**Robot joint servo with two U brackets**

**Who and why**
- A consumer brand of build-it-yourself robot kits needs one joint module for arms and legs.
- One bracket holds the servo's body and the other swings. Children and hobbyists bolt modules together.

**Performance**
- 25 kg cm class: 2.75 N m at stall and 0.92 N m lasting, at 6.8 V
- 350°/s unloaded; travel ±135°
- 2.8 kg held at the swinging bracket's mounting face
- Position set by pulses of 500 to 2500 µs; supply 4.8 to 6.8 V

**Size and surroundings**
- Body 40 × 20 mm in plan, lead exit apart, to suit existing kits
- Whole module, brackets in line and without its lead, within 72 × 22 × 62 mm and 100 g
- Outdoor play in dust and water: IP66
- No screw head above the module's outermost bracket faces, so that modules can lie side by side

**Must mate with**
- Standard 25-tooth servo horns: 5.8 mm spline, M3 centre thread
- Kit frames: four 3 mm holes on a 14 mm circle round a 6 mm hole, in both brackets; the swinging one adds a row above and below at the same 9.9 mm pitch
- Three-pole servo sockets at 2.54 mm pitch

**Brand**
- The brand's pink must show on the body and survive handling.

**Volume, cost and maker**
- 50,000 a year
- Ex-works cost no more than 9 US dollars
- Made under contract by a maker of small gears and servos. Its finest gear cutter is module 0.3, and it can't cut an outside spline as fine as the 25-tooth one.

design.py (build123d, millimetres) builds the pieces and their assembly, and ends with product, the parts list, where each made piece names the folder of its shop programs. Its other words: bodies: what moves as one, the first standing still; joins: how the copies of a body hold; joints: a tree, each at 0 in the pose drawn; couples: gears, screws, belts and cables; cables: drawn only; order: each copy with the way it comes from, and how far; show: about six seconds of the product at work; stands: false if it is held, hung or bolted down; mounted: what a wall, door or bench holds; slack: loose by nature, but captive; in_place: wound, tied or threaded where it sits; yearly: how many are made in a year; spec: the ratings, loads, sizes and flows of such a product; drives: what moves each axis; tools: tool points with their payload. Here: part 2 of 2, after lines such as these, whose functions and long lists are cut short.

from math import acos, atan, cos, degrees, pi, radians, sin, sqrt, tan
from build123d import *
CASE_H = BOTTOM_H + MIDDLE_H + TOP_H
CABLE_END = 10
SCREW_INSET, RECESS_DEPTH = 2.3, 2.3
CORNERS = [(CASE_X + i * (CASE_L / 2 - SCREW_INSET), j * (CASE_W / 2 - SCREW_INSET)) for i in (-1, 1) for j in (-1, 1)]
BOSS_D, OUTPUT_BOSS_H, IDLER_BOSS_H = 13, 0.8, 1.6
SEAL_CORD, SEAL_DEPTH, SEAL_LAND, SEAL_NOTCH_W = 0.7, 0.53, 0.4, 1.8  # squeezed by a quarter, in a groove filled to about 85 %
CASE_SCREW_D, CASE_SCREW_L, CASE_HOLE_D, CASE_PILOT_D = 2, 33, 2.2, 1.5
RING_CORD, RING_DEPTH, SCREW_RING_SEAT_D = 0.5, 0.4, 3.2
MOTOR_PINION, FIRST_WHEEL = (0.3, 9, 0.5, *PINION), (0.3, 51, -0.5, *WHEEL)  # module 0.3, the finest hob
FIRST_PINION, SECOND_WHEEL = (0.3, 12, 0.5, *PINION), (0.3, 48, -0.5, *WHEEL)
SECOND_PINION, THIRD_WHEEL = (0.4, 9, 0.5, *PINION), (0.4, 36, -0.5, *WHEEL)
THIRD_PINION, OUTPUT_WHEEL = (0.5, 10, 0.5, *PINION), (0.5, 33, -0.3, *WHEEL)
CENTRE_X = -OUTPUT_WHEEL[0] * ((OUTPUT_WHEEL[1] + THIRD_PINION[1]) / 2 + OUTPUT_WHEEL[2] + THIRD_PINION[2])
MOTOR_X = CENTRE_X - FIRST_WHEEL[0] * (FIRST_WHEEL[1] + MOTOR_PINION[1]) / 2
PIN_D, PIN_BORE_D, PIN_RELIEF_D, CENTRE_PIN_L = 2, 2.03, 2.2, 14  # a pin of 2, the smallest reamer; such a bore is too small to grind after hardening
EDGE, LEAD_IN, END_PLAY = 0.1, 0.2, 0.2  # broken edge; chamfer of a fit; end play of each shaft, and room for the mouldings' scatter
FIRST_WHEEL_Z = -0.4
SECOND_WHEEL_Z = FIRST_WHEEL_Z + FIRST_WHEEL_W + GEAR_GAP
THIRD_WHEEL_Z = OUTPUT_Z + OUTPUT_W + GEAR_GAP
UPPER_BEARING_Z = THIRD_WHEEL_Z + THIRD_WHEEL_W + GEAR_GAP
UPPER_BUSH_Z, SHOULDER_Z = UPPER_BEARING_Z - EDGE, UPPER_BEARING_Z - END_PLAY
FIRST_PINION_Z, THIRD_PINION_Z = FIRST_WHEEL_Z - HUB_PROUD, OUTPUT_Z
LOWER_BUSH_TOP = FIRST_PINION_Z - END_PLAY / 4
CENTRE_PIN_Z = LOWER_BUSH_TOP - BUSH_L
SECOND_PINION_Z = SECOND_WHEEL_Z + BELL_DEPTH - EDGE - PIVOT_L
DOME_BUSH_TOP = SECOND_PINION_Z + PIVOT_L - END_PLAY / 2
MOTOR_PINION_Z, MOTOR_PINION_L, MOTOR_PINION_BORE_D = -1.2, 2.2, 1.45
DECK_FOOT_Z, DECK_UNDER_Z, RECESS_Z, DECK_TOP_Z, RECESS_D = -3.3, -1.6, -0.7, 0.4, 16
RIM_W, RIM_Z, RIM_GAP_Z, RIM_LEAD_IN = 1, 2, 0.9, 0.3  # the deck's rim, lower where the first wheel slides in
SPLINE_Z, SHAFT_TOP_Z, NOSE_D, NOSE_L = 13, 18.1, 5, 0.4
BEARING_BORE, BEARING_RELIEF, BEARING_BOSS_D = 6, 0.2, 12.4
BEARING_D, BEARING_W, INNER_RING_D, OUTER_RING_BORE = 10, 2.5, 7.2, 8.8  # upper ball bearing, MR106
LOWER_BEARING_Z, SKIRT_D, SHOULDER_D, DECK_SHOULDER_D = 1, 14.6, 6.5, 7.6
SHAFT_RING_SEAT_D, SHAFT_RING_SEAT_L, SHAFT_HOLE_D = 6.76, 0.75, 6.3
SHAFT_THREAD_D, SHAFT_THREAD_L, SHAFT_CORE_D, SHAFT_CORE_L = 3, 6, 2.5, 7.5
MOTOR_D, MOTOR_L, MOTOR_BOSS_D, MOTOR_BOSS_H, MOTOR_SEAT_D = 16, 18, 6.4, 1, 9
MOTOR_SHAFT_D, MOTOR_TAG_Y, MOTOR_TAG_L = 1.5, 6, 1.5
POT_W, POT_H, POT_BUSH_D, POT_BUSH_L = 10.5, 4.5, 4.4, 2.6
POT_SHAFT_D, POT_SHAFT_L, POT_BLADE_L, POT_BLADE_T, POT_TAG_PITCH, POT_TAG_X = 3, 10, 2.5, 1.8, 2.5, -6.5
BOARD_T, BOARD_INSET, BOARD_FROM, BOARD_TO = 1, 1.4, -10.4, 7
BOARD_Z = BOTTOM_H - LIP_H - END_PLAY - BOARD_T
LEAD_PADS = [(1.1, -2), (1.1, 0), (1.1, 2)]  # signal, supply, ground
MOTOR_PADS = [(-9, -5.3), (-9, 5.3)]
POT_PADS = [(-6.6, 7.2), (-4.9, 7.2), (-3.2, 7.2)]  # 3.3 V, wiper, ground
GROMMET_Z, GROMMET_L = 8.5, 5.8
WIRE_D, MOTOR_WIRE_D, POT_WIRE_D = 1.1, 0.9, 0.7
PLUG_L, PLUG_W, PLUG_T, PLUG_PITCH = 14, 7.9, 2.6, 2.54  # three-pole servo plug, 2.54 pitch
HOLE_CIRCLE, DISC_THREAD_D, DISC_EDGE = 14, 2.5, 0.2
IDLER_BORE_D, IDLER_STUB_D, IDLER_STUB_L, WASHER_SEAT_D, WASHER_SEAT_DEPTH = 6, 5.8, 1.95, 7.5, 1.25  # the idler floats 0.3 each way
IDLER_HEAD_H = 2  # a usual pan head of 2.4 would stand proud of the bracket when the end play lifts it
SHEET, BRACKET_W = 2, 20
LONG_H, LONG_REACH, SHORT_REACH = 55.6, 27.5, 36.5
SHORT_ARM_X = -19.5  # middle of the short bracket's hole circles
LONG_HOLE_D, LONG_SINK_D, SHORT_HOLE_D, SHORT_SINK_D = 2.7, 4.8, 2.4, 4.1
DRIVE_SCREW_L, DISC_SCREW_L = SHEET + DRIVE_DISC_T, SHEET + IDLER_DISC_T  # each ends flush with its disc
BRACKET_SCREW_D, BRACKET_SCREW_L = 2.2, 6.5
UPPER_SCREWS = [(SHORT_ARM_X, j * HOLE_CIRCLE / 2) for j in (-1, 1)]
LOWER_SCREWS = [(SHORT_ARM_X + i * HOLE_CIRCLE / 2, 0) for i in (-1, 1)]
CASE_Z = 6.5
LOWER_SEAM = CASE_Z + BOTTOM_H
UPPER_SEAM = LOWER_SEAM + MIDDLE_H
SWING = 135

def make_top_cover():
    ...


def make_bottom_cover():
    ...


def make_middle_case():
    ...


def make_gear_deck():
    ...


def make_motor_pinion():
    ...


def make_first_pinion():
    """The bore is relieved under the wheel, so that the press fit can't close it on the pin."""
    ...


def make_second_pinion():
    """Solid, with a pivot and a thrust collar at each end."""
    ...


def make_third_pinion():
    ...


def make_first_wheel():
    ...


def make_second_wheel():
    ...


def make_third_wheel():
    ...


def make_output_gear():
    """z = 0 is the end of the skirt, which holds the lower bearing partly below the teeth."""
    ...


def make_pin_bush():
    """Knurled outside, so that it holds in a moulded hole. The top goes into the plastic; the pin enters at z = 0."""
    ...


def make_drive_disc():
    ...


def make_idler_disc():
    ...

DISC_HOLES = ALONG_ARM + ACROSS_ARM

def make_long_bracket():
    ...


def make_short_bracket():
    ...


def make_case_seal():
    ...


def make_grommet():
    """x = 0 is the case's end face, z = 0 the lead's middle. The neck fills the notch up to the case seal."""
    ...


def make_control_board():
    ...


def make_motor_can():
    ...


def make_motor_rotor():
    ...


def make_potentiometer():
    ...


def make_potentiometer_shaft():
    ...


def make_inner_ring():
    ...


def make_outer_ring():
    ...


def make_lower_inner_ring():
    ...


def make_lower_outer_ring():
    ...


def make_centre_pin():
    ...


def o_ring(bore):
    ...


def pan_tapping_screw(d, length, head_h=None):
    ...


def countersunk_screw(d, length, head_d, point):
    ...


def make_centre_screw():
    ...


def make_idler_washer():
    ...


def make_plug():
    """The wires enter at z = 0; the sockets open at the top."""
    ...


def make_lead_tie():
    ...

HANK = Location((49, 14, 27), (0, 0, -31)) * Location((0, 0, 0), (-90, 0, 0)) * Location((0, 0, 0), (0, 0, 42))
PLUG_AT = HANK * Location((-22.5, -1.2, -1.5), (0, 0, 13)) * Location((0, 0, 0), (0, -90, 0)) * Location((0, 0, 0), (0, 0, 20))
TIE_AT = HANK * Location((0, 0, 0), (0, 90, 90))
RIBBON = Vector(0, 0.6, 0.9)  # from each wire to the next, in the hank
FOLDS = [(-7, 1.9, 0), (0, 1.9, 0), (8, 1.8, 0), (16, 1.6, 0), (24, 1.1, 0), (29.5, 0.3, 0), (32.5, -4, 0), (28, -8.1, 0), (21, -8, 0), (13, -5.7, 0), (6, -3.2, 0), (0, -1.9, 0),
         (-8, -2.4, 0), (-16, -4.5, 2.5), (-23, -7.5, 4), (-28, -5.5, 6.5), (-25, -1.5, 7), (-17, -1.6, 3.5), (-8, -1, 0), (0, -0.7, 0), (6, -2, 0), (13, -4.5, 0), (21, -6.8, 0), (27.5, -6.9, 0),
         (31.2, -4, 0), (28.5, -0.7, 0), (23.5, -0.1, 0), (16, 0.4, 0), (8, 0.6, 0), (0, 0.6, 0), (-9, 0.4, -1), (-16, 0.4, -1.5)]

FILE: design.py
def run(points, first=None, last=None, loose_from=None):
    """A cable's points, each with the way it heads there. They lie on the case, or from loose_from on in the hank."""
    points = [Vector(p) for p in points]
    ways = [(b - p).normalized() + (p - a).normalized() for a, p, b in zip(points, points[1:], points[2:])]
    ways = [Vector(first or points[1] - points[0]), *ways, Vector(last or points[-1] - points[-2])]
    return [["hank" if loose_from and k >= loose_from else "case", [round(v, 2) for v in p], [round(v, 3) for v in way.normalized()]]
            for k, (p, way) in enumerate(zip(points, ways))]


def lead_wire(k):
    """k: -1 signal, 0 supply, 1 ground."""
    (pad_x, pad_y), z, y = LEAD_PADS[k + 1], CASE_Z + GROMMET_Z, k * WIRE_D
    inside = [(pad_x, pad_y, CASE_Z + BOARD_Z), (pad_x + 3, (pad_y + y) / 2, z - 0.1), (BOARD_TO - 0.5, y, z), (CABLE_END - 1, y, z), (CABLE_END + GROMMET_L - 1, y, z), (CABLE_END + GROMMET_L + 1, y, z)]
    rising = [Vector(p) + Vector(-0.4, 1, -0.2) * k for p in ((21, 1.5, 16.8), (22.6, 4.5, 20), (22.6, 8.5, 23.5), (24.5, 13, 27), (29, 17.5, 31), (36, 19.5, 33))]
    hank = [(HANK * Pos(Vector(p) + RIBBON * k)).position for p in FOLDS]
    plug = [(PLUG_AT * Pos(k * PLUG_PITCH, 0, h)).position for h in (-1, 3)]
    return run(inside + rising + hank + plug, loose_from=len(inside) + 3)


def motor_wire(j):
    (pad_x, pad_y), tag_z = MOTOR_PADS[j > 0], UPPER_SEAM + DECK_FOOT_Z - MOTOR_L - MOTOR_TAG_L + 0.5
    return run([(MOTOR_X + 0.8, j * MOTOR_TAG_Y, tag_z), (pad_x - 4.5, j * (MOTOR_TAG_Y - 0.7), tag_z), (pad_x, pad_y, CASE_Z + BOARD_Z)], (1, 0, 0), (0, 0, 1))


def pot_wire(k):
    tag = (POT_TAG_X, k * POT_TAG_PITCH, UPPER_SEAM + DECK_FOOT_Z - POT_H + 0.35)
    pad_x, pad_y = POT_PADS[k + 1]
    return run([tag, ((POT_TAG_X + pad_x) / 2 + 1.5, (k * POT_TAG_PITCH + pad_y) / 2, 22), (pad_x, pad_y, CASE_Z + BOARD_Z + BOARD_T)], (0, 0, -1), (0, 0, -1))


def in_mesh(gear, mate, mate_turn, toward):
    """The turn at which a gear's teeth lie in the gaps of its mate; toward is the bearing from the gear to the mate."""
    return (toward + (180 - (mate_turn - toward - 180) * mate[1]) / gear[1]) % (360 / gear[1])


CASE_TOP = CASE_Z + CASE_H
OUTPUT_AT, MOTOR_AT, CENTRE_AT = (Pos(x, 0, UPPER_SEAM) for x in (0, MOTOR_X, CENTRE_X))
SECOND_TURN = in_mesh(SECOND_PINION, THIRD_WHEEL, 0, 0)
FIRST_TURN = in_mesh(FIRST_PINION, SECOND_WHEEL, SECOND_TURN, 180)
MOTOR_TURN = in_mesh(MOTOR_PINION, FIRST_WHEEL, FIRST_TURN, 0)
FIRST_AT, SECOND_AT = CENTRE_AT * Rot(0, 0, FIRST_TURN), MOTOR_AT * Rot(0, 0, SECOND_TURN)
TURNED_OVER = Rot(180, 0, 0)

if __name__ == "__main__":
    case_seal, pin_bush = make_case_seal(), make_pin_bush()
    case_screw, screw_seal = pan_tapping_screw(CASE_SCREW_D, CASE_SCREW_L), o_ring(CASE_SCREW_D)
    drive_screw, disc_screw = (countersunk_screw(DISC_THREAD_D, length, LONG_SINK_D, 0.3) for length in (DRIVE_SCREW_L, DISC_SCREW_L))
    bracket_screw = countersunk_screw(BRACKET_SCREW_D, BRACKET_SCREW_L, SHORT_SINK_D, 0.7)
    stub_end = CASE_Z - IDLER_BOSS_H - IDLER_STUB_L
    assembly = Compound(children=[
        Pos(0, 0, LOWER_SEAM) * make_middle_case(),  # Middle case-1
        Pos(0, 0, UPPER_SEAM) * make_top_cover(),  # Top cover-1
        Pos(0, 0, CASE_Z) * make_bottom_cover(),  # Bottom cover-1
        Pos(0, 0, UPPER_SEAM) * make_gear_deck(),  # Gear deck-1
        Pos(0, 0, UPPER_SEAM + SEAL_DEPTH / 2) * case_seal,  # Case seal-1
        Pos(0, 0, LOWER_SEAM - SEAL_DEPTH / 2) * case_seal,  # Case seal-2
        *[Pos(x, y, CASE_TOP - RECESS_DEPTH) * case_screw for x, y in CORNERS],  # Case screw
        *[Pos(x, y, CASE_TOP - RECESS_DEPTH - RING_DEPTH / 2) * screw_seal for x, y in CORNERS],  # Screw seal
        OUTPUT_AT * Pos(0, 0, UPPER_BEARING_Z + BEARING_W + (EDGE + SHAFT_RING_SEAT_L) / 2) * o_ring(BEARING_BORE),  # Shaft seal-1
        CENTRE_AT * Pos(0, 0, LOWER_BUSH_TOP) * TURNED_OVER * pin_bush,  # Pin bush-1
        CENTRE_AT * Pos(0, 0, UPPER_BUSH_Z) * pin_bush,  # Pin bush-2
        MOTOR_AT * Pos(0, 0, UPPER_BUSH_Z) * pin_bush,  # Pin bush-3
        MOTOR_AT * Pos(0, 0, DOME_BUSH_TOP) * TURNED_OVER * pin_bush,  # Pin bush-4
        CENTRE_AT * Pos(0, 0, CENTRE_PIN_Z) * make_centre_pin(),  # Centre pin-1
        MOTOR_AT * Pos(0, 0, DECK_FOOT_Z) * make_motor_can(),  # Motor can-1
        MOTOR_AT * Pos(0, 0, DECK_FOOT_Z) * make_motor_rotor(),  # Motor rotor-1
        MOTOR_AT * Pos(0, 0, MOTOR_PINION_Z) * Rot(0, 0, MOTOR_TURN) * make_motor_pinion(),  # Motor pinion-1
        FIRST_AT * Pos(0, 0, FIRST_PINION_Z) * make_first_pinion(),  # First pinion-1
        FIRST_AT * Pos(0, 0, FIRST_WHEEL_Z) * make_first_wheel(),  # First wheel-1
        SECOND_AT * Pos(0, 0, SECOND_PINION_Z) * make_second_pinion(),  # Second pinion-1
        SECOND_AT * Pos(0, 0, SECOND_WHEEL_Z) * make_second_wheel(),  # Second wheel-1
        CENTRE_AT * Pos(0, 0, THIRD_PINION_Z) * make_third_pinion(),  # Third pinion-1
        CENTRE_AT * Pos(0, 0, THIRD_WHEEL_Z) * make_third_wheel(),  # Third wheel-1
        OUTPUT_AT * Pos(0, 0, LOWER_BEARING_Z) * make_output_gear(),  # Output gear-1
        OUTPUT_AT * Pos(0, 0, UPPER_BEARING_Z) * make_inner_ring(),  # Inner ring-1
        OUTPUT_AT * Pos(0, 0, UPPER_BEARING_Z) * make_outer_ring(),  # Outer ring-1
        OUTPUT_AT * Pos(0, 0, LOWER_BEARING_Z) * make_lower_inner_ring(),  # Lower inner ring-1
        OUTPUT_AT * Pos(0, 0, LOWER_BEARING_Z) * make_lower_outer_ring(),  # Lower outer ring-1
        OUTPUT_AT * Pos(0, 0, DECK_FOOT_Z) * make_potentiometer(),  # Potentiometer-1
        OUTPUT_AT * Pos(0, 0, DECK_FOOT_Z) * make_potentiometer_shaft(),  # Potentiometer shaft-1
        Pos(0, 0, CASE_Z + BOARD_Z) * make_control_board(),  # Control board-1
        Pos(CABLE_END, 0, CASE_Z + GROMMET_Z) * make_grommet(),  # Grommet-1
        Pos(0, 0, LONG_H - SHEET) * TURNED_OVER * make_drive_disc(),  # Drive disc-1
        Pos(0, 0, LONG_H - SHEET) * make_centre_screw(),  # Centre screw-1
        Pos(0, 0, SHEET) * make_idler_disc(),  # Idler disc-1
        Pos(0, 0, stub_end) * TURNED_OVER * make_idler_washer(),  # Idler washer-1
        Pos(0, 0, stub_end - 0.5) * TURNED_OVER * pan_tapping_screw(2.9, 6.5, IDLER_HEAD_H),  # Idler screw-1
        Pos(0, 0, LONG_H / 2) * make_long_bracket(),  # Long bracket-1
        *[Pos(x, y, LONG_H) * drive_screw for x, y in DISC_HOLES],  # Drive screw
        *[Pos(x, y, 0) * TURNED_OVER * disc_screw for x, y in DISC_HOLES],  # Disc screw
        Pos(SHORT_ARM_X, 0, CASE_Z + CASE_H / 2) * Rot(0, 0, 180) * make_short_bracket(),  # Short bracket-1
        *[Pos(x, y, CASE_TOP + SHEET) * bracket_screw for x, y in UPPER_SCREWS],  # Bracket screw
        *[Pos(x, y, CASE_Z - SHEET) * TURNED_OVER * bracket_screw for x, y in LOWER_SCREWS],  # Bracket screw
        PLUG_AT * make_plug(),  # Plug-1
        TIE_AT * make_lead_tie(),  # Lead tie-1
    ])


def copies(name, first, last):
    return [f"{name}-{k}" for k in range(first, last + 1)]


def put(*names, way=(0, 0, 1), travel=20):
    return {"put": list(names), "from": list(way), "travel": travel}


def made(name, material, finish, **more):
    return {name: {"folder": name.lower().replace(" ", "_"), "material": material, "finish": finish, **more}}


def patched_screw(kind, d, pitch, length, head, grams):
    """A machine screw with a locking patch, since the joint reverses and shakes; head is the length that has no thread."""
    return {"bought": f"{kind} M{d} x {length} with locking patch", "material": "stainless steel 304", "finish": "stainless steel", "grams": grams,
            "threads": [{"male": True, "d": d, "pitch": pitch, "from": [0, 0, -head], "to": [0, 0, -length]}]}


def hinge(name, body, x):
    return {"name": name, "type": "hinge", "on": "case", "moves": body, "at": [x, 0, UPPER_SEAM], "axis": [0, 0, 1]}


def mesh(follows, drive, pinion_gear, wheel_gear, between):
    return {"follows": follows, "drive": drive, "ratio": -wheel_gear[1] / pinion_gear[1], "between": between}


BELOW = (0, 0, -1)
MOTOR = "brushed DC motor 16 x 18, 1.7 ohm, 3.5 mN m per A, 17800 rpm at 6.8 V, stall 12 mN m at 3.6 A, knurled 1.5 shaft"
POT = "servo potentiometer 5 k, 10.5 square, 300 degree track, without stops"
BEARING, LOWER_BEARING = "ball bearing MR106 6 x 10 x 2.5", "open ball bearing 618/6 6 x 13 x 3.5"
GEAR_STEEL, SILVER = "case-hardening steel 16MnCr5", "#d0d2d2 anodised aluminium"

product = {
    "name": "Dual-shaft 25 kg cm digital robot servo with U brackets",
    "yearly": 50000,
    "pieces": {
        **made("Middle case", "aluminium 6063-T6", "#f02882 anodised aluminium"),
        **made("Top cover", "PA6-GF30", "#222325 plastic"),
        **made("Bottom cover", "PA6-GF30", "#222325 plastic"),
        **made("Gear deck", "PA6-GF30", "#222325 plastic"),
        **made("Grommet", "rubber NBR", "black rubber"),
        **made("Pin bush", "brass C360", "brass"),
        **made("Motor pinion", "brass C360", "brass"),
        **made("First pinion", GEAR_STEEL, "steel"),
        **made("First wheel", "free-cutting steel 11SMnPb30", "steel"),
        **made("Second pinion", GEAR_STEEL, "steel"),
        **made("Second wheel", "brass C360", "brass"),
        **made("Third pinion", GEAR_STEEL, "steel"),
        **made("Third wheel", GEAR_STEEL, "steel"),
        # Moulded in steel, with case-hardened teeth, and plated nickel and brass, since no machine here cuts an outer spline this fine
        **made("Output gear", GEAR_STEEL, "brass", threads=[{"male": False, "d": SHAFT_THREAD_D, "pitch": 0.5, "from": [0, 0, SHAFT_TOP_Z - LOWER_BEARING_Z],
                                                             "to": [0, 0, SHAFT_TOP_Z - LOWER_BEARING_Z - SHAFT_THREAD_L]}]),
        **made("Drive disc", "aluminium 6061-T6", SILVER),
        **made("Idler disc", "aluminium 6061-T6", SILVER),
        **made("Long bracket", "aluminium 5052-H32", SILVER),
        **made("Short bracket", "aluminium 5052-H32", SILVER),
        **made("Control board", "FR4", "green"),
        "Motor can": {"bought": MOTOR, "material": "steel", "finish": "zinc steel", "grams": 15},
        "Motor rotor": {"bought": MOTOR, "material": "steel", "finish": "steel", "grams": 0.3},
        "Potentiometer": {"bought": POT, "material": "PBT-GF30", "finish": "black plastic", "grams": 1},
        "Potentiometer shaft": {"bought": POT, "material": "acetal (POM)", "finish": "black plastic", "grams": 0.1},
        "Inner ring": {"bought": BEARING, "material": "bearing steel 100Cr6", "finish": "steel", "grams": 0.2},
        "Outer ring": {"bought": BEARING, "material": "bearing steel 100Cr6", "finish": "steel", "grams": 0.4},
        "Lower inner ring": {"bought": LOWER_BEARING, "material": "bearing steel 100Cr6", "finish": "steel", "grams": 0.5},
        "Lower outer ring": {"bought": LOWER_BEARING, "material": "bearing steel 100Cr6", "finish": "steel", "grams": 1.4},
        "Centre pin": {"bought": f"hardened and ground dowel pin ISO 8734 {PIN_D} x {CENTRE_PIN_L}", "material": "bearing steel 100Cr6", "finish": "steel", "grams": 0.35},
        "Case seal": {"bought": f"silicone O-ring 30 x {SEAL_CORD}, stretched 4 % round the deck or the lip", "material": "silicone", "finish": "#d8452a rubber", "grams": 0.05},
        "Shaft seal": {"bought": f"ORING {BEARING_BORE}x{RING_CORD}"},
        "Screw seal": {"bought": f"ORING {CASE_SCREW_D}x{RING_CORD}"},
        "Case screw": {"bought": f"TAPPING {CASE_SCREW_D}x{CASE_SCREW_L}", "finish": "blackened steel"},
        "Centre screw": patched_screw("button head socket screw ISO 7380", SHAFT_THREAD_D, 0.5, 6, 0, grams=0.5),
        "Idler washer": {"bought": "ISO7089 M3", "finish": "stainless steel"},
        "Idler screw": {"bought": f"low-head cross-head tapping screw ST2.9 x 6.5, head {IDLER_HEAD_H} high", "material": "stainless steel 304", "finish": "stainless steel", "grams": 0.6,
                        "threads": [{"male": True, "d": 2.9, "pitch": -1.1, "from": [0, 0, 0], "to": [0, 0, -6.5]}]},
        "Drive screw": patched_screw("countersunk cross-head laptop screw", DISC_THREAD_D, 0.45, DRIVE_SCREW_L, 1.2, grams=0.2),
        # These engage all of the idler disc, 0.8 of their diameter; they carry no torque.
        "Disc screw": patched_screw("countersunk cross-head laptop screw", DISC_THREAD_D, 0.45, DISC_SCREW_L, 1.2, grams=0.2),
        "Bracket screw": {"bought": "countersunk cross-head tapping screw ISO 7050 ST2.2 x 6.5", "material": "stainless steel 304", "finish": "stainless steel", "grams": 0.2,
                          "threads": [{"male": True, "d": BRACKET_SCREW_D, "pitch": -0.8, "from": [0, 0, -1], "to": [0, 0, -BRACKET_SCREW_L]}]},
        "Plug": {"bought": "three-pole servo plug, 2.54 pitch, gold-plated contacts for 3 A lasting and 5 A peak, crimped on the lead", "material": "PA6", "finish": "black plastic", "grams": 0.5},
        "Lead tie": {"bought": "twist tie", "material": "PVC", "finish": "white plastic", "grams": 0.2},
    },
    "bodies": {
        "case": ["Middle case-1"],
        "swing": ["Output gear-1", "Lower outer ring-1", "Inner ring-1", "Potentiometer shaft-1", "Drive disc-1", "Centre screw-1", "Idler disc-1", "Long bracket-1", *copies("Drive screw", 1, 4), *copies("Disc screw", 1, 4)],
        "hank": ["Plug-1", "Lead tie-1"],
        "third gear": ["Third pinion-1", "Third wheel-1"],
        "second gear": ["Second pinion-1", "Second wheel-1"],
        "first gear": ["First pinion-1", "First wheel-1"],
        "rotor": ["Motor rotor-1", "Motor pinion-1"],
    },
    # Pinions are keyed by their teeth, the potentiometer by its blade; the bushes and the motor's shaft are knurled, and deck and bearings
    # are shut in by the case, so nothing rests on interference alone. The drive disc, snug on its spline, is held by the centre screw and comes off.
    "joins": [
        ["Motor pinion-1", "Motor rotor-1", "press"],
        *[[f"{stage} pinion-1", f"{stage} wheel-1", "press"] for stage in ("First", "Second", "Third")],
        ["Pin bush-1", "Gear deck-1", "press"], ["Pin bush-2", "Top cover-1", "press"], ["Pin bush-3", "Top cover-1", "press"], ["Pin bush-4", "Gear deck-1", "press"],
        ["Lower inner ring-1", "Gear deck-1", "press"], ["Outer ring-1", "Top cover-1", "press"],
        ["Gear deck-1", "Top cover-1", "press"], ["Motor can-1", "Gear deck-1", "press"], ["Potentiometer shaft-1", "Output gear-1", "press"],
        ["Motor can-1", "Middle case-1", "glue"], ["Potentiometer-1", "Gear deck-1", "glue"],
    ],
    "joints": [
        {**hinge("output", "swing", 0), "range": [-SWING, SWING]},
        hinge("third gear", "third gear", CENTRE_X), hinge("second gear", "second gear", MOTOR_X),
        hinge("first gear", "first gear", CENTRE_X), hinge("rotor", "rotor", MOTOR_X),
        {**hinge("hank", "hank", 0), "slack": True},
    ],
    # Teeth and pins run in grease. The two slow meshes are case-hardened on both sides. Their flanks take 1270 MPa at the rated torque, of a lasting 1500,
    # and 2200 at stall, of a static 2400; at stall the pinions' roots take 580 MPa and the wheels' 710, at the rated torque a third.
    # The two fast meshes pair brass with tumbled steel, and run in: 540 and 430 MPa on the flanks at the rated torque, 250 at most in a root at stall.
    "couples": [
        mesh("third gear", "output", THIRD_PINION, OUTPUT_WHEEL, ["Third pinion-1", "Output gear-1"]),
        mesh("second gear", "third gear", SECOND_PINION, THIRD_WHEEL, ["Second pinion-1", "Third wheel-1"]),
        mesh("first gear", "second gear", FIRST_PINION, SECOND_WHEEL, ["First pinion-1", "Second wheel-1"]),
        mesh("rotor", "first gear", MOTOR_PINION, FIRST_WHEEL, ["Motor pinion-1", "First wheel-1"]),
    ],
    # 6.8 V on the motor's 1.7 ohm and the 0.2 of lead, plug and bridge give 3.6 A and 12 mN m. At a friction of 0.1 the teeth pass 90 % and the pins 86 %:
    # 12 mN m x 299 x 78 % = 2.8 N m at stall, a third of it for long; 17800 rpm / 299 = 60 degrees in 0.17 s.
    "drives": [{"joint": "output", "by": ["Motor can-1", "Motor rotor-1"], "rated": 0.92, "peak": 2.75, "speed": 350, "brake": False}],
    # 2.8 kg stall it at 100 from the axis; at the long web they ask 0.76 N m with the axis level.
    "tools": [{"on": "Long bracket-1", "at": [LONG_REACH, 0, LONG_H / 2], "payload_kg": 2.8}],
    # Supply: 4.8 to 6.8 V, 1.3 A at the rated torque and 3.6 A at stall, from outside through the plug and the red and brown wires to J1; it is cut outside, there is no stop button.
    # Logic: 3.3 V, 5 mA, from regulator U2 to controller U1 and the potentiometer.
    # Command: pulses of 500 to 2500 us on the orange wire to U1; R6 holds it low while nothing drives it.
    # Motor: H-bridge Q1 to Q4 (5 A), each gate with its own output of U1; two red wires from J2. Potentiometer: three red wires from RV1, its wiper to U1's converter.
    "cables": [
        *[{"d": WIRE_D, "finish": f"{colour} plastic", "through": lead_wire(k)} for k, colour in ((-1, "#e8861e"), (0, "#a81c24"), (1, "#3c2420"))],
        *[{"d": MOTOR_WIRE_D, "finish": "red plastic", "through": motor_wire(j)} for j in (-1, 1)],
        *[{"d": POT_WIRE_D, "finish": "red plastic", "through": pot_wire(k)} for k in (-1, 0, 1)],
    ],
    "order": [
        {"group": "first gear", "steps": [{"put": ["First pinion-1"]}, put("First wheel-1", way=BELOW)]},
        {"group": "second gear", "steps": [{"put": ["Second wheel-1"]}, put("Second pinion-1")]},
        {"group": "third gear", "steps": [{"put": ["Third pinion-1"]}, put("Third wheel-1")]},
        {"group": "motor", "steps": [{"put": ["Motor can-1", "Motor rotor-1"]}, put("Motor pinion-1")]},
        # Each bearing is pressed by the ring that is tight, while that ring lies open to the tool.
        {"group": "deck", "steps": [{"put": ["Gear deck-1"]}, put("Pin bush-1", "Pin bush-4"), {"put": ["@first gear"], "path": [[0, 0, RIM_GAP_Z + EDGE / 2 - FIRST_PINION_Z], [0, -20, 0]]},
                                    put("Centre pin-1"), put("Lower inner ring-1", "Lower outer ring-1"), put("@motor", way=BELOW)]},
        {"group": "top cover", "steps": [{"put": ["Top cover-1"]}, put("Pin bush-2", "Pin bush-3", "Shaft seal-1", way=BELOW), put("Inner ring-1", "Outer ring-1", way=BELOW)]},
        {"put": ["Middle case-1"]},
        put("@deck", travel=30), put("Case seal-1"), put("Output gear-1"), put("@second gear"), put("@third gear"), put("@top cover"),
        # The potentiometer is turned until its blade drops into the slot, pushed home by hand, and glued where it then lies.
        put("Potentiometer-1", "Potentiometer shaft-1", way=BELOW, travel=30), put("Case seal-2", way=BELOW),
        # The lead comes with plug and grommet on it, and all wires are soldered to the board here; the plug is listed last
        put("Control board-1", way=BELOW), put("Grommet-1", way=BELOW), put("Bottom cover-1", way=BELOW),
        put(*copies("Screw seal", 1, 4)), put(*copies("Case screw", 1, 4), travel=40),
        # A jig's screw in the shaft's thread draws the drive disc on to the spline, so that no push goes through the bearings.
        put("Drive disc-1"), put("Idler disc-1", way=BELOW), put("Idler washer-1", way=BELOW),
        put("Short bracket-1", way=(-1, 0, 0), travel=30), put(*copies("Bracket screw", 1, 2)), put(*copies("Bracket screw", 3, 4), way=BELOW),
        put("Long bracket-1", way=(1, 0, 0), travel=30), put("Centre screw-1", *copies("Drive screw", 1, 4)), put("Idler screw-1", *copies("Disc screw", 1, 4), way=BELOW),
        put("Plug-1", way=(0, 1, 0)), {"put": ["Lead tie-1"], "in_place": "wound"},
    ],
    "show": [{"move": {"output": -SWING}, "seconds": 1.4}, {"move": {"output": -60}, "seconds": 0.8}, {"move": {"output": 0}, "seconds": 0.7},
             {"move": {"output": 110, "hank": 110}, "seconds": 1.5}, {"move": {"output": 0, "hank": 0}, "seconds": 1.5}],
    "stands": False,
    "mounted": ["Short bracket-1"],
    "spec": {"grams": 90, "volts": 6.8, "watts": 25, "ip": 66, "mates": [["Long bracket-1", f"PCD {HOLE_CIRCLE}"], ["Short bracket-1", f"PCD {HOLE_CIRCLE}"]],
             "loads": [{"joint": "output", "newton_metres": 2.75}]},
}
